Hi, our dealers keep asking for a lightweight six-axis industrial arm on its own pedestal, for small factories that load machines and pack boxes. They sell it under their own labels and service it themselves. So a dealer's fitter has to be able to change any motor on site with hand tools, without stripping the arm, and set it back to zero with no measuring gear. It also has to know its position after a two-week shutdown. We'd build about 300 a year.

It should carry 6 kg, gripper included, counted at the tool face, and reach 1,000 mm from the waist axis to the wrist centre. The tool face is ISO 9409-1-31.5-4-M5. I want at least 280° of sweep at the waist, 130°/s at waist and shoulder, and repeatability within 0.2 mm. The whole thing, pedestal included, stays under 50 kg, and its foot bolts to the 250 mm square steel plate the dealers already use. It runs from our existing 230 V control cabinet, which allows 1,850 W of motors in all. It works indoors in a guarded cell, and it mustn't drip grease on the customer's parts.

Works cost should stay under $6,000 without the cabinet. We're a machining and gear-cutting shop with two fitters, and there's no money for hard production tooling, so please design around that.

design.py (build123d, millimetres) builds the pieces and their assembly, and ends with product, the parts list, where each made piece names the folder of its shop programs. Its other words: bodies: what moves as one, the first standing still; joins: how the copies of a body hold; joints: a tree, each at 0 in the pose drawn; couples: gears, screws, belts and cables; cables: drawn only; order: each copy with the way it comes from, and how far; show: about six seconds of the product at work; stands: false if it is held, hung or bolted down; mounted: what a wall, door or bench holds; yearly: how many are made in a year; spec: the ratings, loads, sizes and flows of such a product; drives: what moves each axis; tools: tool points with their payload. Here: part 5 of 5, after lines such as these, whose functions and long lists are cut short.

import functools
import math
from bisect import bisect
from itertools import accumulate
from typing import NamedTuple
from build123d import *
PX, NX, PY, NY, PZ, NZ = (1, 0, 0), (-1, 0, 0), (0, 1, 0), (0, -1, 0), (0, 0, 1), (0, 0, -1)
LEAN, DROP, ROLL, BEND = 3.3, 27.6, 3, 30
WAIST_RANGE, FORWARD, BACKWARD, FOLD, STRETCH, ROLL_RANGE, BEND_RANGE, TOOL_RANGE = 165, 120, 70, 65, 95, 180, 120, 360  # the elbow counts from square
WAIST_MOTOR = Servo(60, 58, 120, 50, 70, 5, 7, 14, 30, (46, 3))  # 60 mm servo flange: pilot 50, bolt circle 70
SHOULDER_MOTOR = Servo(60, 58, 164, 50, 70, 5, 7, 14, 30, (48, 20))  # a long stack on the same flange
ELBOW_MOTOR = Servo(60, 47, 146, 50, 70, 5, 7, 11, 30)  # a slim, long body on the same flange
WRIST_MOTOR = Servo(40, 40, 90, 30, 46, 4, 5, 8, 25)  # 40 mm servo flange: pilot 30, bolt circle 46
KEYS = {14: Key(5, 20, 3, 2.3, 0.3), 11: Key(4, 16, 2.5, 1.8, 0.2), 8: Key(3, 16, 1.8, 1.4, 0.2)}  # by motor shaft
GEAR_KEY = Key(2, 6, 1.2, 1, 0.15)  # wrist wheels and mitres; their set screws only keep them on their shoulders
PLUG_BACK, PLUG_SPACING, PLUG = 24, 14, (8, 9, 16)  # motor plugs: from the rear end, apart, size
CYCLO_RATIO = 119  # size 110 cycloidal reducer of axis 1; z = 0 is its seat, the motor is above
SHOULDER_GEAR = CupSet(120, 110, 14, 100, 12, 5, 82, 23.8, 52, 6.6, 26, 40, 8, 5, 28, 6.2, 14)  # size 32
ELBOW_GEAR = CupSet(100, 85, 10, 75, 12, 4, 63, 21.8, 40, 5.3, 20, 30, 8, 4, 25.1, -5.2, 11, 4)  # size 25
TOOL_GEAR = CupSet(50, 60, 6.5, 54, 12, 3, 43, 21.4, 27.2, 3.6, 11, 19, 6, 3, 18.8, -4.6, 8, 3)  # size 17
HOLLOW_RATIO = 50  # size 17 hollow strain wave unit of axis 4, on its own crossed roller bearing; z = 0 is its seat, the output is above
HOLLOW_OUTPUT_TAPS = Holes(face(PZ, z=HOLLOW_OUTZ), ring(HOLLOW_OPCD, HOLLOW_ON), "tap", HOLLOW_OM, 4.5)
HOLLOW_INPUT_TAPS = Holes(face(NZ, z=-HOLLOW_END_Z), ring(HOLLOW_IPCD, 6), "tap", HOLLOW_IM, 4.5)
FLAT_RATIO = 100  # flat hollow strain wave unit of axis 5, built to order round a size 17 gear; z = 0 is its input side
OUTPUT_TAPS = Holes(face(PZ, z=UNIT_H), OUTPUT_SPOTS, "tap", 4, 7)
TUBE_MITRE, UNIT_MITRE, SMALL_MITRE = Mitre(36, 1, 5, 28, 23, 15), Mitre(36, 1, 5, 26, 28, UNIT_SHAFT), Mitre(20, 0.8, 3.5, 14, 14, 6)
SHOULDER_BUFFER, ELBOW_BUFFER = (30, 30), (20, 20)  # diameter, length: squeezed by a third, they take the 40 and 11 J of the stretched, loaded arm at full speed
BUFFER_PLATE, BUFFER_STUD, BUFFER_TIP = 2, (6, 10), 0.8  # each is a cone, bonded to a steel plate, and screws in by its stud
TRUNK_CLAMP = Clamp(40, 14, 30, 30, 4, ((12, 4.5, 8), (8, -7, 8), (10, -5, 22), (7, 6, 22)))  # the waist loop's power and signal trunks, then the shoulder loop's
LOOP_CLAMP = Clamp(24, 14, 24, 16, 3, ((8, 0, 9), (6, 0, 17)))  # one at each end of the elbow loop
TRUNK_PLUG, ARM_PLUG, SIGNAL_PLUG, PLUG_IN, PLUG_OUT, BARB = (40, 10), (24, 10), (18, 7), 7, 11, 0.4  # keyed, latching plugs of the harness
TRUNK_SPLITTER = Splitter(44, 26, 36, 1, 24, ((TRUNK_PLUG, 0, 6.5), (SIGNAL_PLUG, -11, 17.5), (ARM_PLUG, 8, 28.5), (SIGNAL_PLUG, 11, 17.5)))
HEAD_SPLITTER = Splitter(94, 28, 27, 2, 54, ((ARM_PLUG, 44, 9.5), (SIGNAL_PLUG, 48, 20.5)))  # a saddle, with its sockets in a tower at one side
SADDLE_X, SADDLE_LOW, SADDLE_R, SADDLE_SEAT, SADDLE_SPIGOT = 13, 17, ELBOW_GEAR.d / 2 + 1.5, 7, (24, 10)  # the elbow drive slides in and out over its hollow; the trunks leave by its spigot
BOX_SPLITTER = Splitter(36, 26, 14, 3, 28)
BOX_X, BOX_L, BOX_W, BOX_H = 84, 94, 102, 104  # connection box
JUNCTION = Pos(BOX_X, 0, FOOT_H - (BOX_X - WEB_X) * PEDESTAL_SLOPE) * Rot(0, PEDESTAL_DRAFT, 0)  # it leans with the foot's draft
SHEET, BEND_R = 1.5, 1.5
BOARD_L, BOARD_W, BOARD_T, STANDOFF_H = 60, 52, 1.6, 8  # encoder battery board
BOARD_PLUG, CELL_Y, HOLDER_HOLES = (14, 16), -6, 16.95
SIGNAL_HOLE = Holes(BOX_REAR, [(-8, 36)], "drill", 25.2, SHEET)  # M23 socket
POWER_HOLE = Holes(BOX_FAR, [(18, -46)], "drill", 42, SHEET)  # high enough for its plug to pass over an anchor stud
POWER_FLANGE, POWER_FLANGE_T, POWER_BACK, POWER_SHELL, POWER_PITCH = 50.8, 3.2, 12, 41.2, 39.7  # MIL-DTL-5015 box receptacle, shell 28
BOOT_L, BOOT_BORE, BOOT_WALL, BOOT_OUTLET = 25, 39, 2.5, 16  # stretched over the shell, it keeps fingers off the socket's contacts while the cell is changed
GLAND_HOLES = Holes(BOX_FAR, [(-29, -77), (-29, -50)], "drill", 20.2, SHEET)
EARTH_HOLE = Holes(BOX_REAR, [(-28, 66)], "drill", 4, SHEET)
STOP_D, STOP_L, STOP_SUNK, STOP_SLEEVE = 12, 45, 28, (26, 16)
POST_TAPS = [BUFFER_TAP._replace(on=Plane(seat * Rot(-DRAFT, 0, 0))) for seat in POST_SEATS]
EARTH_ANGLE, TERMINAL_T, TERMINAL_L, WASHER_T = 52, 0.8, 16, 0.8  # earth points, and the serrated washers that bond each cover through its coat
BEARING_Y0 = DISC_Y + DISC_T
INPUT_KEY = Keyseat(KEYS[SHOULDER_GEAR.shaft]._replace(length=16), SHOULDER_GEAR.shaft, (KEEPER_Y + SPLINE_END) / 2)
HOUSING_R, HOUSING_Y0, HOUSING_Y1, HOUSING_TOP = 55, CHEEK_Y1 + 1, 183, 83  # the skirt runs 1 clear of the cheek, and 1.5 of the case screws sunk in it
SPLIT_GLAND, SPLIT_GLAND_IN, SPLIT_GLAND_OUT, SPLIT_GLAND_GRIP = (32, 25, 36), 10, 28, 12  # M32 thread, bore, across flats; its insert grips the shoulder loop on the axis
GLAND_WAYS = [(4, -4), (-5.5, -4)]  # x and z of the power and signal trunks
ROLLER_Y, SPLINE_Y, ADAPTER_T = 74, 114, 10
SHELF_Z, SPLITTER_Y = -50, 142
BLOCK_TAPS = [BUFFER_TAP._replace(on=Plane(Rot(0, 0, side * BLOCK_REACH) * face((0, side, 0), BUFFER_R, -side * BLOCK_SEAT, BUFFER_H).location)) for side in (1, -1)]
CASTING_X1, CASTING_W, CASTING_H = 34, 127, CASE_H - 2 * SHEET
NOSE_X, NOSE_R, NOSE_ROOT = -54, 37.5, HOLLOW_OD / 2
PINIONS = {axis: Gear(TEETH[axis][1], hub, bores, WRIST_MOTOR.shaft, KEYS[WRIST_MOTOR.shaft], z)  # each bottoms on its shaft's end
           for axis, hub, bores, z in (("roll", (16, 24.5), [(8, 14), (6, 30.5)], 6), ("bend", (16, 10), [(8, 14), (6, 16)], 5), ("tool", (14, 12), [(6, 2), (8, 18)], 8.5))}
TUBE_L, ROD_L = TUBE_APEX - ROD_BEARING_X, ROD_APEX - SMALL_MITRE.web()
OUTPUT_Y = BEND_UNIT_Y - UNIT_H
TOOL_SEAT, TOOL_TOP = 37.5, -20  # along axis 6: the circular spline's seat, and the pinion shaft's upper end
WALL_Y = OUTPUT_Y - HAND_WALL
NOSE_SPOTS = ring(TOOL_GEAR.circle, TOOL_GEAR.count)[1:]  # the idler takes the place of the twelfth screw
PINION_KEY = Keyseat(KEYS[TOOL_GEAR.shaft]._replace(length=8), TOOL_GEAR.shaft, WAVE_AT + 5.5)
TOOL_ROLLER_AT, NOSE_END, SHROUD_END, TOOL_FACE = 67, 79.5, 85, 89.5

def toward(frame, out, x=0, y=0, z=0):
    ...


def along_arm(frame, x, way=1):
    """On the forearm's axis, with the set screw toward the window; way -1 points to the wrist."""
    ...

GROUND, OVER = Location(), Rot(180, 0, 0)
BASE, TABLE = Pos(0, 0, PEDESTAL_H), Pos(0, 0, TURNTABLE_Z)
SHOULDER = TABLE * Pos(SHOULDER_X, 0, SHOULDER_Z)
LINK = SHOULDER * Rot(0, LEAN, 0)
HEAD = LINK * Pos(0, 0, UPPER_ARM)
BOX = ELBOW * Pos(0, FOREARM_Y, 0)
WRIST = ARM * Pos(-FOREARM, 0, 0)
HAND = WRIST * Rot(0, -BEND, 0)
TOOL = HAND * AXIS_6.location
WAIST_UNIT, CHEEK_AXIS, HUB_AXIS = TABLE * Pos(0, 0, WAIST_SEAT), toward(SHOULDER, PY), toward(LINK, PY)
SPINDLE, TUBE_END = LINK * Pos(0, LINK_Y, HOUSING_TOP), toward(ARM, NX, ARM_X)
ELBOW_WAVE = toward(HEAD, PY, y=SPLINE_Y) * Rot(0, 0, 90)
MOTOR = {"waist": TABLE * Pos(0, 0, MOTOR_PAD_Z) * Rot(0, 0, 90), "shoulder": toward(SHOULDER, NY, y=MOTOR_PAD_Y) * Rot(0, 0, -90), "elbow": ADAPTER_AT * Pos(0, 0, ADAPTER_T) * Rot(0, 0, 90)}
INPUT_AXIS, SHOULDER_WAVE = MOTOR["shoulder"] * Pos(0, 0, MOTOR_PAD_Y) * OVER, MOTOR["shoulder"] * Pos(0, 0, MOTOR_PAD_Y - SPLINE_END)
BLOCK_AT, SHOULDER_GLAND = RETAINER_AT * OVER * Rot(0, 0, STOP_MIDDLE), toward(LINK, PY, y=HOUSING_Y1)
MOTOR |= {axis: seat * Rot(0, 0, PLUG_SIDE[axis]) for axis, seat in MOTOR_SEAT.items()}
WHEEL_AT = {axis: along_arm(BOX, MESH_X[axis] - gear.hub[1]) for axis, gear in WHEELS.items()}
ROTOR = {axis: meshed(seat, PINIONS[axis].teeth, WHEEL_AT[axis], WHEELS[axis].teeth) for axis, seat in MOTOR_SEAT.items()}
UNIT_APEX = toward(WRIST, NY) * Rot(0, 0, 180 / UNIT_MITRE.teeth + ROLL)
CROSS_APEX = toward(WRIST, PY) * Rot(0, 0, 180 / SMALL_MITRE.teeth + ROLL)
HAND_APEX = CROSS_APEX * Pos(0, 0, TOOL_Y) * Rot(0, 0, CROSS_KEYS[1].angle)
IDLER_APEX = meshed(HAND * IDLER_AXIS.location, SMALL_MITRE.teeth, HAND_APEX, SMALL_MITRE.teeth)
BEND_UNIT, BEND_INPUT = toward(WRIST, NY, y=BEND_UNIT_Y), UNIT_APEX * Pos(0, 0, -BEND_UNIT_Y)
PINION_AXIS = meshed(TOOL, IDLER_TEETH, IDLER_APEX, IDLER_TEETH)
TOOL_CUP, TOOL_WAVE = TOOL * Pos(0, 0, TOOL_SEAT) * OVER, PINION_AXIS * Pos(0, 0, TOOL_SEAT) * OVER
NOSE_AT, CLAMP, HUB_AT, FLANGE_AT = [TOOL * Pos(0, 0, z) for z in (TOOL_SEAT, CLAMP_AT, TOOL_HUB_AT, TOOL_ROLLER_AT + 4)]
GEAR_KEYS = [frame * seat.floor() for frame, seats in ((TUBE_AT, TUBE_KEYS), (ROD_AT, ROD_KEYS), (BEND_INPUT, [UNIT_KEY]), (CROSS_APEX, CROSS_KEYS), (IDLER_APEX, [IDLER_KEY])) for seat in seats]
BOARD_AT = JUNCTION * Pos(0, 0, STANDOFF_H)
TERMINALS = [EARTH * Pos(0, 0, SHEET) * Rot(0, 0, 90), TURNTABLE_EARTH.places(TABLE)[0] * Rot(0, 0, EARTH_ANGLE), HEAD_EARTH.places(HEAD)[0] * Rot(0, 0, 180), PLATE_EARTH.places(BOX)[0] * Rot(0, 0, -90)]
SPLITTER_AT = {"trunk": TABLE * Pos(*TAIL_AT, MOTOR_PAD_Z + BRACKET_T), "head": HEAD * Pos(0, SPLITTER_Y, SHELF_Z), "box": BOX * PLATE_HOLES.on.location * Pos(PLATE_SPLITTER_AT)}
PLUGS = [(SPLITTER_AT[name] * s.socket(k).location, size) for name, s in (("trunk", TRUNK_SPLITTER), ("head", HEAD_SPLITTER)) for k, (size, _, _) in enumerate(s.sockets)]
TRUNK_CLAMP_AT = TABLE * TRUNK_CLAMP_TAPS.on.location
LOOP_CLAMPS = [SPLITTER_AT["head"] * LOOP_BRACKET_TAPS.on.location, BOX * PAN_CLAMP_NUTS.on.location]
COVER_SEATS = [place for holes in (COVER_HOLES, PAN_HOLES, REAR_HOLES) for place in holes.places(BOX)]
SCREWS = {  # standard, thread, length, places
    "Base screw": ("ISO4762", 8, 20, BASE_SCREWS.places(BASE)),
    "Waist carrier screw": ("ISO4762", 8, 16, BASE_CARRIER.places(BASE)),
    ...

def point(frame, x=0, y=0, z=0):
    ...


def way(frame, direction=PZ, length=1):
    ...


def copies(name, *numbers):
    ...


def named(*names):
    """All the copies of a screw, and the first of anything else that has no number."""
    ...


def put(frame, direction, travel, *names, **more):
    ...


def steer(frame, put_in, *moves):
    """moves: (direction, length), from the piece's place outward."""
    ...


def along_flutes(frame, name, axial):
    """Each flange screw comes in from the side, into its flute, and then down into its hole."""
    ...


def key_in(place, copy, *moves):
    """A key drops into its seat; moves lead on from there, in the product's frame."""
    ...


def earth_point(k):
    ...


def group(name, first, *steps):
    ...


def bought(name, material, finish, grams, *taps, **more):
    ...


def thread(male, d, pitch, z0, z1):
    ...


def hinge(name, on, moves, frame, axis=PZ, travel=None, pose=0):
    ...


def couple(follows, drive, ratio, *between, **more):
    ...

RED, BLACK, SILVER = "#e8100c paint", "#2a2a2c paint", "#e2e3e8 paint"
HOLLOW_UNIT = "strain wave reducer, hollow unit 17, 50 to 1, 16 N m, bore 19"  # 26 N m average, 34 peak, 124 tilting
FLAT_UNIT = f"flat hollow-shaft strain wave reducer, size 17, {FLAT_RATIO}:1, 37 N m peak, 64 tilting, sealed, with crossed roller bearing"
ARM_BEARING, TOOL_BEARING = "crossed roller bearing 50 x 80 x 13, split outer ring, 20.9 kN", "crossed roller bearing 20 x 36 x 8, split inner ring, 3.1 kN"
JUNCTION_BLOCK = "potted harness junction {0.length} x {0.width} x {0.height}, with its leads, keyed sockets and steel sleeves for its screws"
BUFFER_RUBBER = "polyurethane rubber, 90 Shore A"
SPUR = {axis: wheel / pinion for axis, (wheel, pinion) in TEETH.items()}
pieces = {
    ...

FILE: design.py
    "Roll unit output": bought(HOLLOW_UNIT, "bearing steel", "steel", 200, HOLLOW_OUTPUT_TAPS),
    "Roll unit input": bought(HOLLOW_UNIT, "alloy steel", "steel", 120, HOLLOW_INPUT_TAPS),
    "Unit housing": bought(FLAT_UNIT, "steel", RED, 270),
    "Unit output": bought(FLAT_UNIT, "steel", "steel", 140, OUTPUT_TAPS),
    "Unit input": bought(FLAT_UNIT, "steel", "steel", 90),
    **{f"{joint} {side} ring": bought(ARM_BEARING, "bearing steel", "steel", grams) for joint in ("Shoulder", "Elbow") for side, grams in (("outer", 157), ("inner", 113))},
    "Tool outer ring": bought(TOOL_BEARING, "bearing steel", "steel", 24),
    "Tool inner ring": bought(TOOL_BEARING, "bearing steel", "steel", 16),
    **{f"{name} {side} ring": {"bought": f"BEARING {size}"} for name, size in (("Input", 6805), ("Tube rear", 698), ("Tube front", 6902), ("Rod", 686), ("Wrist", 686), ("Idler", 684)) for side in ("inner", "outer")},
    **{f"{name} mitre": bought(f"hardened mitre gear, module {g.module}, {g.teeth} teeth, bore {g.bore} with keyway", "hardened steel", "blackened steel", grams, g.screw())
       for name, g, grams in (("Tube", TUBE_MITRE, 42), ("Unit", UNIT_MITRE, 32), ("Rod", SMALL_MITRE, 8), ("Cross", SMALL_MITRE, 8), ("Idler", SMALL_MITRE, 8))},
    "Tube circlip": bought("internal circlip DIN 472 28 x 1.2", "spring steel", "blackened steel", 1.8, flexible=True),
    "Tool circlip": bought("internal circlip DIN 472 36 x 1.5", "spring steel", "blackened steel", 3.7, flexible=True),
    "Input seal": bought("shaft seal 22 x 32 x 7", "rubber NBR", "black rubber", 6),
    "Shoulder seal": bought("shaft seal 68 x 78 x 4", "rubber NBR", "black rubber", 8),
    "Elbow seal": bought("shaft seal 60 x 70 x 4", "rubber NBR", "black rubber", 7),
    "Tool seal": bought("shaft seal 25 x 32 x 4", "rubber NBR", "black rubber", 2),
    "Cover O-ring": {"bought": "ORING 37.5x1.5"},
    "Nose O-ring": {"bought": "ORING 61.5x1.5"},
    "Nose washer": bought("copper sealing washer 3.1 x 5.5 x 0.5", "copper", "copper", 0.07),
    "Shoulder friction shim": bought("diamond-coated friction shim 0.2 for a size 32 cup", "spring steel", "nickel", 1.9),
    "Elbow friction shim": bought("diamond-coated friction shim 0.2 for a size 25 cup", "spring steel", "nickel", 1.3),
    "Tool friction shim": bought("diamond-coated friction shim 0.2 for a size 17 cup", "spring steel", "nickel", 0.6),
    "End shim": bought("shim ring 6 x 8, 0.1 to 0.5 thick, chosen for 0.02 to 0.05 of end play", "steel", "steel", 0.05),
    "Idler shim": bought("shim ring 4 x 5.5, 0.1 to 0.5 thick, chosen for 0.02 to 0.05 of end play", "steel", "steel", 0.03),
    "Hub shim": bought("shim ring 50 x 62, 0.4 to 0.7 thick, chosen so that the bearing ring is gripped", "steel", "steel", 4),
    "Unit shim": bought("shim ring 20 x 28, 0.3 to 0.7 thick, chosen for backlash", "steel", "steel", 1.2),
    "Mitre shim": bought("shim ring 6 x 8, 0.8 to 1.2 thick, chosen for backlash", "steel", "steel", 0.17),
    "Mitre spacer": bought("spacer ring 6 x 8, 2.8 to 3.2 long, chosen for backlash", "steel", "steel", 0.5),
    "End washer": bought("large washer DIN 440 M5, 18 x 2, zinc steel", "steel", "zinc steel", 3.6),
    **{f"{name} key": bought(f"parallel key DIN6885 A {k.size} x {k.size} x {k.length}, steel C45", "steel C45", "steel", grams)
       for name, k, grams in (("Input", KEYS[14], 3.71), ("Shoulder", INPUT_KEY.key, 2.9), ("Elbow", KEYS[11], 1.9), ("Motor", KEYS[8], 1.1), ("Tool", PINION_KEY.key, 0.5), ("Gear", GEAR_KEY, 0.17))},
    **{f"{name} dowel": {"bought": f"ISO2338 {size}"} for name, size in (("Base", "6x14"), ("Link", "5x14"), ("Stop", "6x30"), ("Plate", "4x12"), ("Forearm", "3x10"), ("Bulkhead", "3x12"), ("Flange", "4x8"))},
    "Stop pin": bought(f"hardened dowel pin {STOP_D} m6 x {STOP_L}, steel, ISO 8734", "hardened steel, 60 HRC", "blackened steel", 40),
    "Stop sleeve": bought("polyurethane buffer sleeve 12 x 26 x 16", BUFFER_RUBBER, "black rubber", 8),
    **{f"{joint} buffer": bought(f"conical polyurethane stop buffer {d} x {length}, on a steel plate with an M6 stud", BUFFER_RUBBER, "black rubber", grams, threads=thread(True, BUFFER_STUD[0], 1, 0, -BUFFER_STUD[1]))
       for joint, (d, length), grams in (("Shoulder", SHOULDER_BUFFER, 33), ("Elbow", ELBOW_BUFFER, 13))},
    "Standoff": {"bought": f"STANDOFF M3x{STANDOFF_H}"},
    "Hood nut": {"bought": "CLINCH M4"},
    "Cover nut": {"bought": "CLINCH M4"},
    "Flange nut": {"bought": "CLINCH M3"},
    "Pan nut": {"bought": "CLINCH M3"},
    "Earth stud": {"bought": "STUD M4x12"},
    "Earth nut": {"bought": "ISO4032 M4"},
    "Earth terminal": bought("ring terminal M4, 1.5 mm2", "copper", "tin", 1),
    **{f"{name} washer": bought(f"serrated lock washer DIN 6798 A M{d}", "spring steel", "zinc steel", grams) for name, d, grams in (("Earth", 4, 0.2), ("Hood", 4, 0.2), ("Cover", 4, 0.2), ("Box", 5, 0.3))},
    "Power socket": bought("panel socket MS3102A28-12P, keyed, 26 contacts, 500 V 13 A", "aluminium", BLACK, 85),
    "Socket boot": bought("insulating boot for shell 28, 1000 V", "silicone rubber", "black rubber", 9),
    "Signal socket": bought("M23 panel socket, keyed, 17 contacts, 60 V 7 A", "zinc", "blackened steel", 55, threads=thread(True, 25, 1.5, 0, -10)),
    "Socket nut": bought("lock nut M25 x 1.5", "brass", "nickel", 9, threads=thread(False, 25, 1.5, 0, 4)),
    "Gland": bought("cable gland M20 x 1.5", "PA6", "black plastic", 11, threads=thread(True, 20, 1.5, 0, -9)),
    "Gland nut": bought("lock nut M20 x 1.5", "PA6", "black plastic", 2, threads=thread(False, 20, 1.5, 0, 4)),
    "Shoulder gland": bought("split cable gland M32 x 1.5, with an insert for two cables, 10 and 7", "PA6", "black plastic", 26, threads=thread(True, SPLIT_GLAND[0], 1.5, 0, -SPLIT_GLAND_IN)),
    "Shoulder gland nut": bought("lock nut M32 x 1.5", "PA6", "black plastic", 2, threads=thread(False, SPLIT_GLAND[0], 1.5, 0, 5)),
    "Cover grommet": bought("rubber grommet 20 x 16", "rubber", "black rubber", 2),
    "Trunk splitter": bought(JUNCTION_BLOCK.format(TRUNK_SPLITTER), "PA6", "black plastic", 45),
    "Head splitter": bought(JUNCTION_BLOCK.format(HEAD_SPLITTER), "PA6", "black plastic", 40),
    "Box splitter": bought(JUNCTION_BLOCK.format(BOX_SPLITTER), "PA6", "black plastic", 16),
    "Trunk plug": bought("keyed latching plug, 26 contacts, 250 V 8.5 A", "PA6", "black plastic", 10),
    "Arm plug": bought("keyed latching plug, 18 contacts, 250 V 5 A", "PA6", "black plastic", 6),
    "Signal plug": bought("keyed latching plug, 16 contacts, 60 V 2 A", "PA6", "black plastic", 3),
    "Trunk clamp": bought("split clamp in two tiers for four cables, 12, 8, 10 and 7", "PA6", "black plastic", 13),
    "Loop clamp": bought("split clamp in two tiers for two cables, 8 and 6", "PA6", "black plastic", 7),
    **{name: {"bought": f"{standard} M{d}x{length}"} | ({"finish": "zinc steel"} if standard == "ISO7380" else {}) for name, (standard, d, length, _) in SCREWS.items()},
}

NOSE_WASHERS = copies("Nose washer", *range(1, len(NOSE_SPOTS) + 1))
bodies = {
    "pedestal": named("Pedestal"),
    "turntable": named("Turntable", "Cycloidal case", "Waist case screw", "Stop pin", "Stop sleeve", "Input seal-1", "Input seal-2", "Waist motor", "Waist motor screw", "Shoulder motor", "Shoulder motor screw",
                       "Input outer ring", "Bearing keeper", "Keeper screw", "Shoulder circular spline", "Bearing case", "Shoulder case screw", "Shoulder outer ring", "Shoulder spline screw", "Shoulder retainer", "Shoulder retainer screw",
                       "Shoulder seal", *copies("Shoulder buffer", 1, 2), "Cable bracket", "Trunk splitter", "Bracket screw", "Trunk plug", "Arm plug-1", *copies("Signal plug", 1, 2), "Trunk clamp", "Trunk clamp screw", *earth_point(1)),
    "lower arm": named("Shoulder housing", "Shoulder hub", "Hub shim", "Shoulder inner ring", "Clamp disc", *copies("Shoulder friction shim", 1, 2), "Shoulder flexspline", "Shoulder cup ring", "Shoulder cup screw",
                       "Shoulder carrier screw", "Shoulder cover", "Shoulder cover screw", "Shoulder gland", "Shoulder gland nut", "Lower link", *copies("Link dowel", 1, 2), "Link foot screw", "Link head screw",
                       "Elbow head", "Lifting plug", "Elbow outer ring", "Bearing retainer", "Retainer screw", "Elbow seal", "Elbow stop", *copies("Elbow buffer", 1, 2), *copies("Stop dowel", 1, 2), "Elbow stop screw", "Elbow circular spline",
                       "Motor adapter", "Adapter screw", "Elbow spline screw", "Elbow motor", "Elbow motor screw", "Head splitter", "Head splitter screw", "Arm plug-2", "Signal plug-3", *earth_point(2),
                       "Loop bracket", "Loop bracket screw", "Loop clamp-1", *copies("Loop clamp screw", 1, 2)),
    "elbow box": named("Elbow housing", "Seal sleeve", "Elbow inner ring", "Elbow hub", "Elbow friction shim", "Elbow flexspline", "Cup ring", "Elbow cup screw", "Barrel screw", "Port plug", "Gear lid", "Lid screw",
                       "Roll unit housing", "Roll unit screw", "Nose cover", "Nose cover screw", "Motor plate", *copies("Plate dowel", 1, 2), "Motor plate screw", "Rod outer ring", *copies("Wrist motor", 1, 2, 3), "Wrist motor screw",
                       "Box splitter", "Splitter screw", "Rear cover", "Rear pan", *copies("Cover nut", 1, 2), *copies("Cover washer", *range(1, len(COVER_SEATS) + 1)), "Cover screw", "Cover grommet", *earth_point(3),
                       *copies("Pan nut", 1, 2), "Loop clamp-2", *copies("Loop clamp screw", 3, 4)),
    "forearm": named("Forearm", "Roll ring", "Roll unit output", "Roll ring screw", *copies("Forearm dowel", 1, 2), "Forearm root screw", "Forearm tip screw", "Tube front outer ring", "Tube circlip", "Wrist housing", "Unit housing",
                     "Bend unit screw", "Bearing cap", "Cap screw", "Wrist outer ring-1"),
    "hand": named("Hand housing", "Unit output", "Hand screw", "Round cover", "Cover O-ring", "Round cover screw", *copies("Wrist outer ring", 2, 3, 5), "Idler outer ring", "Bulkhead", "Bulkhead dowel", "Tool circular spline",
                  "Tool nose", "Nose O-ring", "Nose screw", *NOSE_WASHERS, "Tool outer ring", "Tool circlip", "Tool seal"),
    "flange": named("Tool flange", "Flange screw", *copies("Flange dowel", 1, 2), "Tool hub", "Tool inner ring", "Tool friction shim", "Tool flexspline", "Cup clamp", "Tool cup screw", "Wrist outer ring-4"),
    "waist rotor": named("Waist rotor", "Waist input gear", "Input key-1", "Input set screw"),
    "shoulder rotor": named("Shoulder rotor", "Input key-2", "Input shaft", "Input inner ring", "Shoulder key", "Shoulder wave generator", "End washer", "Input end screw"),
    "elbow rotor": named("Elbow rotor", "Elbow wave generator", "Elbow key", "Elbow set screw"),
    "roll input": named("Roll unit input", "Roll wheel", "Roll wheel screw"),
    "roll rotor": named("Wrist rotor-1", "Roll pinion", "Motor key-1", "Pinion set screw-1"),
    "bend input": named("Unit input", "Unit shim", "Unit mitre", "Gear key-5", "Mitre set screw-2"),
    "bend tube": named("Bend tube", "Bend wheel", "Wheel set screw-1", *copies("Gear key", 1, 2), "Tube rear outer ring", "Tube front inner ring", "Spacer", "Tube mitre", "Mitre set screw-1", "Rod outer ring-2"),
    "bend rotor": named("Wrist rotor-2", "Bend pinion", "Motor key-2", "Pinion set screw-2"),
    "pinion shaft": named("Pinion shaft", "Tool wave generator", "Tool key", "Tool set screw", "End shim", *copies("Wrist inner ring", 3, 4)),
    "idler": named("Idler shaft", "Idler mitre", "Gear key-8", "Mitre set screw-6", "Mitre shim-2", "Idler shim", "Idler inner ring", "Wrist inner ring-5"),
    "cross shaft": named("Cross shaft", *copies("Cross mitre", 1, 2), *copies("Gear key", 6, 7), *copies("Mitre set screw", 4, 5), "Mitre shim-1", "Mitre spacer", *copies("Wrist inner ring", 1, 2)),
    "tool rod": named("Tool rod", "Tool wheel", "Wheel set screw-2", *copies("Gear key", 3, 4), *copies("Rod inner ring", 1, 2), "Tube rear inner ring", "Mitre shim-3", "Rod mitre", "Mitre set screw-3"),
    "tool rotor": named("Wrist rotor-3", "Tool pinion", "Motor key-3", "Pinion set screw-3"),
}

# Small ball bearings are pressed in by their outer rings; their inner rings slide on their journals. Lip seals are sold oversize, and drawn at their bore's size
pressed = [("Pedestal", "Base dowel-1"), ("Pedestal", "Base dowel-2"), ("Shoulder housing", "Link dowel-1"), ("Elbow head", "Link dowel-2"),
           ("Elbow head", "Stop dowel-1"), ("Elbow head", "Stop dowel-2"), ("Elbow housing", "Plate dowel-1"), ("Elbow housing", "Plate dowel-2"), ("Roll ring", "Forearm dowel-1"), ("Wrist housing", "Forearm dowel-2"),
           ("Hand housing", "Bulkhead dowel"), ("Tool hub", "Flange dowel-1"), ("Tool hub", "Flange dowel-2"),
           ("Base", "Stop blade"), ("Turntable", "Stop pin"), ("Stop pin", "Stop sleeve"), ("Power socket", "Socket boot"), ("Bend tube", "Rod outer ring-2"),
           ("Turntable", "Input seal-1"), ("Turntable", "Input seal-2"), ("Shoulder retainer", "Shoulder seal"), ("Bearing retainer", "Elbow seal"), ("Tool nose", "Tool seal"),
           ("Motor plate", "Rod outer ring"), ("Bend wheel", "Tube rear outer ring"), ("Bearing cap", "Wrist outer ring-1"), ("Hand housing", "Wrist outer ring-2"), ("Hand housing", "Wrist outer ring-3"),
           ("Cup clamp", "Wrist outer ring-4"), ("Bulkhead", "Wrist outer ring-5"), ("Hand housing", "Idler outer ring")]
# These are clinched: the sheet flows into a groove in their shanks
pressed += [("Box chassis", copy) for copy in ["Earth stud", *copies("Standoff", 1, 2, 3, 4), *copies("Flange nut", 1, 2, 3, 4)]]
pressed += [("Box hood", copy) for copy in copies("Hood nut", 1, 2, 3, 4)] + [("Rear cover", copy) for copy in copies("Cover nut", 1, 2)] + [("Rear pan", copy) for copy in copies("Pan nut", 1, 2)]
snapped = [("Forearm", "Tube circlip"), ("Tool nose", "Tool circlip"), ("Rear cover", "Cover grommet")]
snapped += [("Trunk splitter", copy) for copy in ("Trunk plug", "Arm plug-1", "Signal plug-1", "Signal plug-2")] + [("Head splitter", copy) for copy in ("Arm plug-2", "Signal plug-3")]
glued = [("Tool nose", "Tool outer ring")]

# Ranges are the controller's, which also keeps the hand off the arm's own base. The arm works inside a guarded cell.
joints = [
    hinge("waist", "pedestal", "turntable", WAIST_UNIT, PZ, (-WAIST_RANGE, WAIST_RANGE)),
    hinge("shoulder", "turntable", "lower arm", SHOULDER * Pos(0, BEARING_Y0, 0), PY, (-FORWARD, BACKWARD), LEAN),
    hinge("elbow", "lower arm", "elbow box", HEAD * Pos(0, ROLLER_Y, 0), PY, (-FOLD, STRETCH), -LEAN - DROP),
    hinge("roll", "elbow box", "forearm", BOX * Pos(NOSE_X, 0, 0), PX, (-ROLL_RANGE, ROLL_RANGE), ROLL),
    hinge("bend", "forearm", "hand", WRIST * Pos(0, OUTPUT_Y, 0), NY, (-BEND_RANGE, BEND_RANGE), BEND),
    hinge("tool", "hand", "flange", FLANGE_AT, PZ, (-TOOL_RANGE, TOOL_RANGE)),
    hinge("waist rotor", "turntable", "waist rotor", MOTOR["waist"]),
    hinge("shoulder rotor", "turntable", "shoulder rotor", MOTOR["shoulder"]),
    hinge("elbow rotor", "lower arm", "elbow rotor", MOTOR["elbow"]),
    hinge("roll input", "elbow box", "roll input", WHEEL_AT["roll"]),
    hinge("roll rotor", "elbow box", "roll rotor", MOTOR["roll"]),
    hinge("bend input", "forearm", "bend input", BEND_INPUT),
    hinge("bend tube", "elbow box", "bend tube", WHEEL_AT["bend"]),
    hinge("bend rotor", "elbow box", "bend rotor", MOTOR["bend"]),
    hinge("pinion shaft", "hand", "pinion shaft", TOOL * Pos(0, 0, TOOL_TOP)),
    hinge("idler", "hand", "idler", IDLER_APEX),
    hinge("cross shaft", "hand", "cross shaft", toward(HAND, NY, y=WALL_Y)),
    hinge("tool rod", "elbow box", "tool rod", along_arm(BOX, CASTING_X1)),
    hinge("tool rotor", "elbow box", "tool rotor", MOTOR["tool"]),
]

# The nested shafts are a differential: the tube turns by roll as well as by its share of bend, and the rod by roll and bend as well as by its
# share of tool; the controller adds these to the motors. Each couple here names its main drive only
couples = [
    couple("waist rotor", "waist", -CYCLO_RATIO, "Waist input gear", "Cycloidal carrier", unit=True),
    couple("shoulder rotor", "shoulder", SHOULDER_GEAR.ratio, "Shoulder wave generator", "Shoulder flexspline", unit=True),
    couple("elbow rotor", "elbow", -ELBOW_GEAR.ratio, "Elbow wave generator", "Elbow flexspline", unit=True),
    couple("roll input", "roll", -HOLLOW_RATIO, "Roll unit input", "Roll unit output", unit=True),
    couple("roll rotor", "roll input", -SPUR["roll"], "Roll pinion", "Roll wheel"),
    couple("bend input", "bend", -FLAT_RATIO, "Unit input", "Unit output", unit=True),
    couple("bend tube", "bend input", -1, "Tube mitre", "Unit mitre"),
    couple("bend rotor", "bend tube", -SPUR["bend"], "Bend pinion", "Bend wheel"),
    couple("pinion shaft", "tool", -TOOL_GEAR.ratio, "Tool wave generator", "Tool flexspline", unit=True),
    couple("idler", "pinion shaft", -1, "Idler shaft", "Pinion shaft"),
    couple("cross shaft", "idler", 1, "Cross mitre-2", "Idler mitre"),
    couple("tool rod", "cross shaft", 1, "Rod mitre", "Cross mitre-1"),
    couple("tool rotor", "tool rod", -SPUR["tool"], "Tool pinion", "Tool wheel"),
]

# Rated: the motor's continuous torque through its gearing. Peak: the drive's current limit, set within what the gear, its screws and the bearings further out carry:
# the elbow's, with the waist's, tilts the roll unit's bearing by under its 124 N m; that of roll or tool, with the payload, the bend unit's by 40 of its 64.
# Full speed is 3,000 rpm at the motor, 4,600 rpm for the bend and 3,700 rpm for the tool axis. The tool motor turns with roll as well as with bend
drives = [
    {"joint": "waist", "by": named("Waist motor", "Waist rotor"), "rated": 115, "peak": 230, "speed": 150, "brake": True},
    {"joint": "shoulder", "by": named("Shoulder motor", "Shoulder rotor"), "rated": 215, "peak": 340, "speed": 150, "brake": True},
    {"joint": "elbow", "by": named("Elbow motor", "Elbow rotor"), "rated": 95, "peak": 120, "speed": 180, "brake": True},
    {"joint": "roll", "by": ["Wrist motor-1", "Wrist rotor-1"], "rated": 18, "peak": 34, "speed": 225, "brake": True},
    {"joint": "bend", "by": ["Wrist motor-2", "Wrist rotor-2"], "rated": 18, "peak": 34, "speed": 225, "brake": True, "with": "roll"},
    {"joint": "tool", "by": ["Wrist motor-3", "Wrist rotor-3"], "rated": 11, "peak": 34, "speed": 360, "brake": True, "with": "bend"},
]

order = [
    {"put": named("Pedestal")},
    put(GROUND, PZ, 15, "Base dowel-1", "Base dowel-2"),
    group("base", ["Base"], put(GROUND, PZ, 45, "Stop blade")),
    put(GROUND, PZ, 15, "@base"),
    put(GROUND, PZ, 50, "Base screw"),
    group("waist", ["Turntable"],
          put(GROUND, NZ, 40, "Input seal-1", "Stop pin"),
          put(GROUND, NZ, 20, "Stop sleeve"),
          put(GROUND, PY, 70, "Input seal-2"),
          *[put(holes.places(TABLE)[0], PZ, 15, f"Shoulder buffer-{k}") for k, holes in enumerate(POST_TAPS, 1)],
          put(GROUND, NZ, 40, "Cycloidal case", "Cycloidal carrier"),
          put(GROUND, NZ, 50, "Waist case screw")),
    put(GROUND, PZ, 45, "@waist"),
    steer(GROUND, named("Waist carrier screw"), (NZ, 60), (PX, 140)),
    group("chassis", ["Box chassis"],
          put(JUNCTION, NZ, 12, *copies("Standoff", 1, 2, 3, 4)),
          put(JUNCTION, NY, 110, *copies("Flange nut", 1, 2, 3, 4)),
          put(JUNCTION, PX, 15, "Earth stud"),
          put(JUNCTION, NX, 100, "Earth terminal"),
          put(JUNCTION, NX, 100, "Earth washer"),
          put(JUNCTION, NX, 100, "Earth nut"),
          put(JUNCTION, PX, 20, "Signal socket"),
          put(JUNCTION, NX, 100, "Socket nut"),
          put(JUNCTION, PY, 20, "Power socket"),
          put(JUNCTION, PY, 20, "Socket screw"),
          put(JUNCTION, PY, 15, "Gland-1", "Gland-2"),
          put(JUNCTION, NY, 110, "Gland nut-1", "Gland nut-2"),
          put(JUNCTION, PZ, 110, "Battery board"),
          put(JUNCTION, PZ, 110, "Board screw")),
    put(JUNCTION, PX, 130, "@chassis"),
    *[steer(JUNCTION, copies(name, 1, 2, 3, 4), (PZ, 125), (NY, 160)) for name in ("Box washer", "Box screw")],
    steer(JUNCTION, named("Socket boot"), (NY, 30), (PZ, 100), (PX, 100)),
    steer(JUNCTION, ["Box washer-5"], (PZ, 4), (PY, 60)),
    steer(JUNCTION, ["Box screw-5"], (PZ, 14), (PY, 60)),
    group("hood", ["Box hood"], steer(JUNCTION, copies("Hood nut", 1, 2), (NX, 5), (NZ, 110)), steer(JUNCTION, copies("Hood nut", 3, 4), (NY, 5), (NZ, 110))),
    steer(JUNCTION, ["@hood"], (PZ, 70), (NY, 170)),
    *[put(JUNCTION, PX, 12, *copies(name, 1, 2)) for name in ("Hood washer", "Hood screw")],
    *[put(JUNCTION, PY, 70, *copies(name, 3, 4)) for name in ("Hood washer", "Hood screw")],
    *[put(GROUND, PZ, 150, copy) for copy in earth_point(1)],
    put(GROUND, PZ, 130, "Cable bracket"),
    put(GROUND, PZ, 130, "Trunk splitter"),
    put(GROUND, PZ, 130, "Bracket screw"),
    steer(GROUND, named("Trunk plug", "Signal plug-1"), (PY, 20), (PZ, 130)),
    group("waist drive", ["Waist motor", "Waist rotor"], put(MOTOR["waist"], NX, 10, "Input key-1"), put(GROUND, NZ, 30, "Waist input gear"), put(MOTOR["waist"], PX, 10, "Input set screw")),
    put(GROUND, PZ, 140, "@waist drive"),
    put(GROUND, PZ, 125, "Waist motor screw"),
    group("input", ["Input shaft"], put(GROUND, PY, 30, "Input inner ring", "Input outer ring"), key_in(INPUT_AXIS * INPUT_KEY.floor(), "Shoulder key")),
    put(GROUND, PY, 130, "@input"),
    *[put(GROUND, PY, 90, name) for name in ("Bearing keeper", "Keeper screw", "Shoulder wave generator", "End washer", "Input end screw")],
    group("shoulder gear", ["Bearing case"],
          put(GROUND, PY, 25, "Shoulder inner ring", "Shoulder outer ring"),
          put(GROUND, PY, 15, "Hub shim"),
          put(GROUND, PY, 35, "Shoulder hub"),
          *[put(GROUND, NY, 45, name) for name in ("Shoulder friction shim-2", "Clamp disc", "Shoulder friction shim-1", "Shoulder flexspline", "Shoulder cup ring")],
          put(GROUND, NY, 60, "Shoulder cup screw"),
          put(GROUND, NY, 20, "Shoulder circular spline"),  # meshed in plain sight, while the cup is still round
          put(GROUND, PY, 75, "Shoulder spline screw")),
    put(GROUND, PY, 100, "@shoulder gear"),  # the wave generator enters last, as the input shaft is turned by hand
    put(GROUND, PY, 90, "Shoulder case screw"),
    group("shoulder retainer", ["Shoulder retainer"], put(GROUND, PY, 20, "Shoulder seal")),
    put(GROUND, PY, 40, "@shoulder retainer"),
    put(GROUND, PY, 40, "Shoulder retainer screw"),
    group("shoulder drive", ["Shoulder motor", "Shoulder rotor"], put(MOTOR["shoulder"], NX, 10, "Input key-2")),
    put(GROUND, NY, 170, "@shoulder drive"),
    put(GROUND, NY, 170, "Shoulder motor screw"),
    group("shoulder housing", ["Shoulder housing"], put(LINK, PZ, 15, "Link dowel-1")),
    put(GROUND, PY, 70, "@shoulder housing"),
    put(GROUND, PY, 95, "Shoulder carrier screw"),
    put(LINK, PZ, 15, "Lower link"),
    *along_flutes(SPINDLE, "Link foot screw", 20.2),
    group("head", ["Elbow head"], put(HEAD, NZ, 15, "Link dowel-2"), put(HEAD, PZ, 15, "Lifting plug")),
    put(LINK, PZ, 15, "@head"),
    *along_flutes(SPINDLE, "Link head screw", 16.2),
    *[put(HEAD, PZ, 115, name) for name in ("Head splitter", "Head splitter screw", *earth_point(2), "Loop bracket", "Loop bracket screw")],  # the splitter follows its trunks down the link
    group("shoulder lid", ["Shoulder cover"], put(GROUND, PY, 15, "Shoulder gland"), put(GROUND, NY, 15, "Shoulder gland nut")),
    put(GROUND, PY, 15, "@shoulder lid"),
    put(GROUND, PY, 12, "Shoulder cover screw"),
    steer(GROUND, named("Arm plug-1", "Signal plug-2"), (PY, 20), (PZ, 130)),
    put(TRUNK_CLAMP_AT, PZ, 130, "Trunk clamp"),
    put(TRUNK_CLAMP_AT, PZ, 130, "Trunk clamp screw"),
    put(GROUND, PY, 70, "Arm plug-2", "Signal plug-3"),
    put(HEAD, PZ, 30, "Loop clamp-1"),
    put(HEAD, PZ, 30, *copies("Loop clamp screw", 1, 2)),
    group("elbow bearing", ["Elbow hub"], put(GROUND, NY, 20, "Elbow inner ring", "Elbow outer ring")),
    put(GROUND, NY, 35, "@elbow bearing"),
    group("retainer", ["Bearing retainer"], put(GROUND, NY, 10, "Elbow seal")),
    put(GROUND, NY, 10, "@retainer"),
    put(GROUND, NY, 35, "Retainer screw", *copies("Stop dowel", 1, 2)),
    group("elbow stop", ["Elbow stop"], *[put(holes.places(BLOCK_AT)[0], PZ, 15, f"Elbow buffer-{k}") for k, holes in enumerate(BLOCK_TAPS, 1)]),
    put(GROUND, NY, 20, "@elbow stop"),
    put(GROUND, NY, 35, "Elbow stop screw"),
    group("housing", ["Elbow housing"], put(BOX, NX, 30, "Port plug"), put(BOX, PX, 35, "Plate dowel-1", "Plate dowel-2"), put(BOX, PY, 15, "Seal sleeve")),
    put(GROUND, NY, 40, "@housing"),
    put(GROUND, NY, 190, "Barrel screw"),
    put(GROUND, PY, 100, "Elbow friction shim"),
    put(GROUND, PY, 100, "Elbow flexspline"),
    put(GROUND, PY, 100, "Cup ring"),
    put(GROUND, PY, 100, "Elbow cup screw"),
    put(GROUND, PY, 80, "Elbow circular spline"),
    put(GROUND, PY, 90, "Elbow spline screw"),
    group("elbow drive", ["Elbow motor", "Elbow rotor"],
          put(ELBOW_WAVE, NX, 10, "Elbow key"),
          put(GROUND, NY, 35, "Motor adapter"),
          put(GROUND, PY, 150, "Elbow motor screw"),
          put(GROUND, NY, 25, "Elbow wave generator"),
          put(ELBOW_WAVE, PX, 30, "Elbow set screw-1"),
          put(ELBOW_WAVE, PY, 30, "Elbow set screw-2")),
    put(GROUND, PY, 90, "@elbow drive"),
    put(GROUND, PY, 180, "Adapter screw"),
    group("roll unit", ["Roll unit housing", "Roll unit output", "Roll unit input"], put(BOX, PX, 15, "Roll wheel"), put(BOX, PX, 15, "Roll wheel screw")),
    put(BOX, NX, 60, "@roll unit"),
    *[put(BOX, NX, 35, name) for name in ("Roll unit screw", "Nose cover", "Nose cover screw")],
    group("ring", ["Roll ring"], put(BOX, NX, 12, "Forearm dowel-1")),
    put(BOX, NX, 10, "@ring"),
    put(BOX, NX, 25, "Roll ring screw"),
    group("forearm", ["Forearm"],
          group("tube", ["Bend tube"], put(BOX, NX, 15, "Rod inner ring-2", "Rod outer ring-2"), put(BOX, NX, 30, "Tube front inner ring", "Tube front outer ring"), key_in(GEAR_KEYS[0], "Gear key-1")),
          put(BOX, NX, TUBE_L + 10, "@tube"),
          put(BOX, NX, 25, "Tube circlip"),
          put(BOX, NX, 25, "Spacer"),
          key_in(GEAR_KEYS[1], "Gear key-2", way(BOX, NX, 20)),
          put(BOX, NX, 20, "Tube mitre"),
          put(BOX, NY, 20, "Mitre set screw-1"),
          put(BOX, PX, ROD_L, "Tool rod"),
          put(BOX, NX, 15, "Mitre shim-3"),
          key_in(GEAR_KEYS[2], "Gear key-3", way(BOX, PX, 25)),
          key_in(GEAR_KEYS[3], "Gear key-4", way(BOX, NX, 15)),
          put(BOX, NX, 15, "Rod mitre"),
          put(BOX, NY, 25, "Mitre set screw-3")),
    put(BOX, NX, 120, "@forearm"),
    *along_flutes(TUBE_END, "Forearm root screw", 12.2),
    group("bend wheel", ["Bend wheel"], put(BOX, PX, 10, "Tube rear inner ring", "Tube rear outer ring")),
    put(BOX, PX, 40, "@bend wheel"),
    put(BOX, NY, 70, "Wheel set screw-1"),
    put(BOX, PX, 25, "Tool wheel"),
    put(BOX, NY, 70, "Wheel set screw-2"),
    put(BOX, NY, 10, "Gear lid"),
    put(BOX, NY, 12, "Lid screw"),
    group("plate", ["Motor plate"], put(BOX, NX, 10, "Rod inner ring", "Rod outer ring")),
    put(BOX, PX, 15, "@plate"),
    put(BOX, PX, 20, "Motor plate screw"),
    *[put(BOX, PX, 20, copy) for copy in earth_point(3)],
    *[step for k, axis in enumerate(PINIONS, 1) for step in (
        group(f"{axis} drive", [f"Wrist motor-{k}", f"Wrist rotor-{k}"], put(ROTOR[axis], NX, 10, f"Motor key-{k}"), put(BOX, NX, 25, f"{axis.title()} pinion"), put(ROTOR[axis], PX, 10, f"Pinion set screw-{k}")),
        put(BOX, PX, 150, f"@{axis} drive"),
        put(BOX, PX, 100, *copies("Wrist motor screw", 2 * k - 1, 2 * k)))],
    put(BOX, PX, 100, "Box splitter"),
    put(BOX, PX, 100, "Splitter screw"),
    group("pan", ["Rear pan"], put(BOX, NZ, 5, *copies("Pan nut", 1, 2))),
    put(BOX, NZ, 100, "@pan"),
    *[put(BOX, NZ, 12, *copies(name, 5, 6)) for name in ("Cover washer", "Cover screw")],
    put(BOX, PY, 25, "Loop clamp-2"),
    put(BOX, PZ, 100, *copies("Loop clamp screw", 3, 4)),
    group("cover", ["Rear cover"], put(BOX, NX, 5, "Cover nut-1", "Cover nut-2"), put(BOX, PY, 8, "Cover grommet")),
    put(BOX, PZ, 100, "@cover"),
    *[put(BOX, out, 12, *copies(name, k, k + 1)) for k, out in ((1, PZ), (3, PZ), (7, PX)) for name in ("Cover washer", "Cover screw")],
    group("wrist", ["Wrist housing"],
          put(WRIST, PX, 12, "Forearm dowel-2"),
          group("bend unit", ["Unit housing", "Unit output", "Unit input"], put(WRIST, PY, 15, "Unit shim"), key_in(GEAR_KEYS[4], "Gear key-5", way(WRIST, PY, 15)), put(WRIST, PY, 15, "Unit mitre"), put(UNIT_APEX, PX, 15, "Mitre set screw-2")),
          put(WRIST, NY, 40, "@bend unit"),
          put(WRIST, NY, 30, "Bend unit screw"),
          group("hand", ["Hand housing"],
                put(TOOL, PZ, 90, "Wrist inner ring-3", "Wrist outer ring-3"),
                put(TOOL, PZ, 90, "Idler inner ring", "Idler outer ring"),
                put(TOOL, PZ, 40, "Bulkhead dowel"),
                put(WRIST, NY, 70, "Wrist inner ring-2", "Wrist outer ring-2"),
                group("cross shaft", ["Cross shaft"], key_in(GEAR_KEYS[5], "Gear key-6")),
                put(WRIST, PY, 40, "@cross shaft"),
                put(WRIST, NY, 70, "Mitre spacer"),
                key_in(GEAR_KEYS[6], "Gear key-7", way(WRIST, NY, 70)),
                put(WRIST, NY, 70, "Cross mitre-2"),
                put(HAND_APEX, PX, 75, "Mitre set screw-5")),
          put(WRIST, NY, 85, "@hand"),
          put(WRIST, NY, 80, "Hand screw"),
          group("idler", ["Idler shaft"], put(TOOL, NZ, 45, "Mitre shim-2"), key_in(GEAR_KEYS[7], "Gear key-8", way(TOOL, NZ, 45)), put(TOOL, NZ, 45, "Idler mitre"), put(IDLER_APEX, PX, 10, "Mitre set screw-6"), put(TOOL, NZ, 10, "Idler shim")),
          put(TOOL, PZ, 90, "@idler"),
          group("cartridge", ["Tool nose"],
                put(TOOL, NZ, 45, "Tool outer ring", "Tool inner ring"),
                put(TOOL, NZ, 35, "Tool circlip"),
                put(TOOL, PZ, 10, "Tool seal"),
                put(TOOL, NZ, 15, "Nose O-ring"),
                group("tool hub", ["Tool hub"], put(TOOL, PZ, 10, *copies("Flange dowel", 1, 2))),
                put(TOOL, NZ, 45, "@tool hub"),
                put(TOOL, PZ, 20, "Tool flange"),
                put(TOOL, PZ, 30, "Flange screw"),
                put(TOOL, NZ, 30, "Tool friction shim"),
                put(TOOL, NZ, 30, "Tool flexspline"),
                group("clamp", ["Cup clamp"], put(TOOL, NZ, 10, "Wrist inner ring-4", "Wrist outer ring-4")),
                put(TOOL, NZ, 35, "@clamp"),
                put(TOOL, NZ, 40, "Tool cup screw"),
                put(TOOL, NZ, 10, "Tool circular spline"),
                group("pinion shaft", ["Pinion shaft"],
                      group("bulkhead", ["Bulkhead"], put(TOOL, NZ, 10, "Wrist inner ring-5", "Wrist outer ring-5")),
                      put(TOOL, PZ, 40, "@bulkhead"),
                      key_in(PINION_AXIS * PINION_KEY.floor(), "Tool key", way(TOOL, PZ, 30)),
                      put(TOOL, PZ, 35, "Tool wave generator"),
                      put(TOOL_WAVE, PX, 35, "Tool set screw-1"),
                      put(TOOL_WAVE, PY, 35, "Tool set screw-2"),
                      put(TOOL, NZ, 10, "End shim")),
                put(TOOL, NZ, 30, "@pinion shaft")),
          put(TOOL, PZ, 90, "@cartridge"),
          put(TOOL, PZ, 40, *NOSE_WASHERS),
          put(TOOL, PZ, 40, "Nose screw"),
          put(WRIST, PY, 30, "Cross mitre-1"),
          put(WRIST, PY, 20, "Mitre shim-1"),
          group("cap", ["Bearing cap"], put(WRIST, NY, 10, "Wrist inner ring-1", "Wrist outer ring-1")),
          put(WRIST, PY, 20, "@cap"),
          put(WRIST, PY, 15, "Cap screw"),
          put(CROSS_APEX, PX, 50, "Mitre set screw-4"),
          group("round lid", ["Round cover"], put(WRIST, PY, 10, "Cover O-ring")),
          put(WRIST, NY, 20, "@round lid"),
          put(WRIST, NY, 12, "Round cover screw")),
    put(BOX, NX, 50, "@wrist"),
    *along_flutes(TUBE_END, "Forearm tip screw", 12.2),
]

# Supply, from the cabinet that holds the mains fuses, the controller, the six drives and the safety relay (its stop buttons cut the drives and drop the brakes):
#   200 V three-phase from each drive, on 18 contacts of the power socket: waist 2.8 A (5.6 A peak), shoulder 4.8 A (7.6 A), elbow 2.8 A (3.6 A) on 0.75 mm2 cores;
#     roll 1.1 A (2.1 A), bend 0.8 A (1.5 A), tool 1 A (3.1 A) on 0.34 mm2. Each drive limits its current to the peak, and trips on overload before its motor overheats
#   24 V for the brakes, on 7 contacts of the power socket: one output of each drive, 0.3 A each, and a common return
#   protective earth, on its last contact: to the stud in the box, from each splitter to a screw in the link that carries it, and in each power lead to its motor's frame;
#     serrated washers bond the pedestal, the hood and the elbow's covers to these
#   5 V for the encoders, on 2 contacts of the signal socket: 0.1 A each, with one RS-485 pair to each drive's encoder input on 12 more
#   3.6 V from the fused cell on the battery board, joined to the signal trunk at 2 contacts of that socket: it keeps the encoders' turn counts, 0.3 mA in all
# A power trunk and a signal trunk run from the box to three splitters, with a free loop at each joint; from these each motor has a power and brake lead and an encoder lead.
# The harness comes in tested sections: the box's pair of trunks plugs into the first splitter, and each later pair is potted in the splitter at its upper end, and plugs into the one below.
# The loops are robot cable, made to bend and twist, in braided sleeves. Each is gripped at both ends, so that no plug takes a pull: the waist's by the box's glands and the trunk clamp,
#   the shoulder's by the trunk clamp and the gland on its axis, the elbow's by the loop clamps.
def via(body, frame, *spots):
    return [[body, point(frame, *spot[:3]), way(frame, Vector(spot[3]).normalized())] for spot in spots]


def cable(d, *runs, finish="black rubber"):
    return {"d": d, "finish": finish, "through": [spot for run in runs for spot in run]}


def barrel(body, k):
    return via(body, TERMINALS[k], (TERMINAL_L, 0, 2, NX))


def plug(body, axis, m, side):
    return via(body, MOTOR[axis], (m.body / 2 + PLUG[0] / 2, side * PLUG_SPACING / 2, m.length - PLUG_BACK - PLUG[2] / 2, PZ))


def plugged(body, k, way=PZ, aside=0):
    return via(body, PLUGS[k][0], (-aside, 0, PLUG_OUT, way))


def clamped(body, frame, clamp, k, way):
    _, x, z = clamp.ways[k]
    return via(body, frame, *[(x, side * way[1] * clamp.width / 2, z, way) for side in (-1, 1)])


EARTH_WIRE = "green and yellow plastic"
SIGNAL_BACK, POWER_IN, BOOT_END, GLAND_BACK, GLAND_NOSE = BOX_L / 2 - 14, BOX_W / 2 - POWER_BACK, BOX_W / 2 - SHEET - BOOT_L, BOX_W / 2 - 9, BOX_W / 2 + 24
(SIGNAL_Y, SIGNAL_Z), = SIGNAL_HOLE.spots
(SOCKET_X, SOCKET_Z), (GLAND_X, POWER_Z), (_, GLAND_Z) = [(x, -z) for x, z in POWER_HOLE.spots + GLAND_HOLES.spots]
POWER_D, SIGNAL_D = [d for d, _, _ in TRUNK_CLAMP.ways[:2]]
CLAMPED = [clamped("turntable", TRUNK_CLAMP_AT, TRUNK_CLAMP, k, way) for k, way in enumerate((NY, NY, PY, PY))]
cables = [
    cable(10, via("pedestal", JUNCTION, (SOCKET_X - 2, POWER_IN, SOCKET_Z, NY), (SOCKET_X - 2, BOOT_END, SOCKET_Z, NY), (-6, -7, 61, (-3, 0, 2)), (GLAND_X, 26, POWER_Z, PY), (GLAND_X, GLAND_BACK, POWER_Z, PY))),
    cable(6, via("pedestal", JUNCTION, (SIGNAL_BACK, SIGNAL_Y - 2, SIGNAL_Z + 3, NX), (0, SIGNAL_Y - 2, SIGNAL_Z + 4, NX), (GLAND_X, 22, GLAND_Z, PY), (GLAND_X, GLAND_BACK, GLAND_Z, PY))),
    cable(2.5, via("pedestal", JUNCTION, (SOCKET_X + 5.5, POWER_IN, SOCKET_Z, NY), (SOCKET_X + 5.5, BOOT_END, SOCKET_Z, NY), (43.5, -12, EARTH_HOLE.spots[0][1], NY)), finish=EARTH_WIRE),
    cable(2.5, via("turntable", SPLITTER_AT["trunk"], (TRUNK_SPLITTER.length / 2, 5, 8, PX)), via("turntable", TABLE, (62, 72, 50, (0.3, 0.6, -1)), (62, 79, 26, (-0.2, -0.1, -1))), barrel("turntable", 1), finish=EARTH_WIRE),
    cable(2.5, via("lower arm", SPLITTER_AT["head"], (SADDLE_X - HEAD_SPLITTER.length / 2, -1, 3, NX), (-43, 10, 2.5, PY)), barrel("lower arm", 2), finish=EARTH_WIRE),
    cable(2, via("elbow box", SPLITTER_AT["box"], (BOX_SPLITTER.length / 2, -2, 7, PX)), barrel("elbow box", 3), finish=EARTH_WIRE),
    *[cable(1.5, via("pedestal", BOARD_AT, (BOARD_PLUG[0] + pin, BOARD_PLUG[1], BOARD_T, PZ)), via("pedestal", JUNCTION, (SIGNAL_BACK, SIGNAL_Y + 4, SIGNAL_Z - 3 - pin, PX)), finish=colour)
      for pin, colour in ((-1.25, "red plastic"), (1.25, "black plastic"))],
    cable(POWER_D, via("pedestal", JUNCTION, (GLAND_X, GLAND_BACK, POWER_Z, PY), (GLAND_X, GLAND_NOSE, POWER_Z, PY)), via("pedestal", GROUND, (60, 290, 76, PY), (62, 385, 168, PZ), (58, 290, 260, NY)), CLAMPED[0], plugged("turntable", 0, NZ, 11)),
    cable(SIGNAL_D, via("pedestal", JUNCTION, (GLAND_X, GLAND_BACK, GLAND_Z, PY), (GLAND_X, GLAND_NOSE, GLAND_Z, PY)), via("pedestal", GROUND, (46, 290, 62, PY), (46, 390, 162, PZ), (43, 290, 260, NY)), CLAMPED[1], plugged("turntable", 1, NZ)),
]
for side, lead, wrist_lead, k in ((1, 7, 5, 0), (-1, 4, 4, 1)):  # power, then signals
    trunk, wrist_trunk, (x, z), low = TRUNK_CLAMP.ways[2 + k][0], LOOP_CLAMP.ways[k][0], GLAND_WAYS[k], LOOP_CLAMP.ways[k][2] - CASTING_H / 2
    cables += [
        cable(lead, via("turntable", SPLITTER_AT["trunk"], (-side * 5, 0, TRUNK_SPLITTER.height, PZ)), plug("turntable", "waist", WAIST_MOTOR, side)),
        cable(lead, via("turntable", TABLE, (-10, 43, 62 - 3.5 * side, NX), (-35.5, 14, 60 - 3.5 * side, NY), (-35.5, -25, 60 - 3.5 * side, NY), (-52 - 4 * side, -70, 59 - 2 * side, (-1, -1.4, 0))), plug("turntable", "shoulder", SHOULDER_MOTOR, -side)),
        cable(trunk, plugged("turntable", 2 + k, PZ, 6 * (k - 1)), CLAMPED[2 + k], via("turntable", TABLE, (36 - 5.5 * side, 240, 20, (-0.3, 1, 0)), (-20, 300 - 5.5 * side, 58, (-1, 0, 0.8))),
              via("lower arm", SHOULDER_GLAND, *[(x, -z, out, NZ) for out in (SPLIT_GLAND_OUT, SPLIT_GLAND_OUT - SPLIT_GLAND_GRIP)]),
              via("lower arm", LINK, (x, 156, 44, PZ), (x, SPLITTER_Y, HOUSING_TOP + 60, PZ)), via("lower arm", SPLITTER_AT["head"], (x, 0, -SADDLE_SPIGOT[1], PZ))),
        cable(lead, via("lower arm", SPLITTER_AT["head"], (-24 - 4 * side, HEAD_SPLITTER.width / 2, 9 + side, PY)), plug("lower arm", "elbow", ELBOW_MOTOR, side)),
        cable(wrist_trunk, plugged("lower arm", 4 + k), clamped("lower arm", LOOP_CLAMPS[0], LOOP_CLAMP, k, PY),
              via("lower arm", HEAD, (112, 280, -24 - 5 * side, (1, 0, 0.2)), (168, 215, -4 - 5 * side, (0, -1, 0.2)), (135 + 2.5 * side, 120, 20 - 4.5 * side, (-0.5, -1, 0.2))),
              clamped("elbow box", LOOP_CLAMPS[1], LOOP_CLAMP, k, NY), via("elbow box", BOX, (78, 22, low + 1, NX), (56, 24, low + 4, NX))),
        cable(wrist_lead, via("elbow box", BOX, (56, 16, -26 - 3 * side, PX)), plug("elbow box", "roll", WRIST_MOTOR, -side)),
        cable(wrist_lead, via("elbow box", BOX, (56, 41 + 2.5 * side, -12, PX), (74, 48.5 + 2.5 * side, -4 + 2 * side, (1, 0.1, 0.9))), plug("elbow box", "tool", WRIST_MOTOR, -side)),
        cable(wrist_lead, via("elbow box", BOX, (56, 21 + 2.5 * side, -12, PX), (115, 18 + 2.5 * side, -11, PX), (135.7, -4, -1 + 3 * side, (0, -1, 0.5)), (135.7, -38, 20.5 + 7 * side, NY), (122, -53, 20.5 + 7 * side, NX), (111, -48.5, 20.5 + 7 * side, (-1, 0.8, 0)))),
    ]

product = {
    "name": "Lightweight six-axis industrial arm",
    "yearly": 300,
    "pieces": pieces,
    "bodies": bodies,
    "joins": [[*named(*pair), "press"] for pair in pressed] + [[*named(*pair), "snap"] for pair in snapped] + [[*named(*pair), "glue"] for pair in glued],
    "joints": joints,
    "couples": couples,
    "drives": drives,
    "tools": [{"on": "Tool flange-1", "at": point(TOOL, z=TOOL_FACE), "payload_kg": 6}],
    "cables": cables,
    "order": order,
    "show": [
        {"move": {"waist": 40, "shoulder": -45, "elbow": 5, "bend": -10}, "seconds": 1.4},
        {"move": {"shoulder": -5, "elbow": 30, "bend": 30, "tool": 180}, "seconds": 1.2},
        {"move": {"waist": -130, "roll": 90, "tool": -180}, "seconds": 1.6},
        {"move": {"shoulder": -50, "elbow": 45, "roll": 0, "bend": 60}, "seconds": 1},
        {"move": {"waist": 0, "shoulder": 0, "elbow": 0, "bend": 0, "tool": 0}, "seconds": 1.3},
    ],
    "stands": False,
    "mounted": ["Pedestal-1"],
    "spec": {"grams": 37500, "volts": 230, "watts": 1850, "mates": [["Tool flange-1", "PCD 31.5"]]},
}
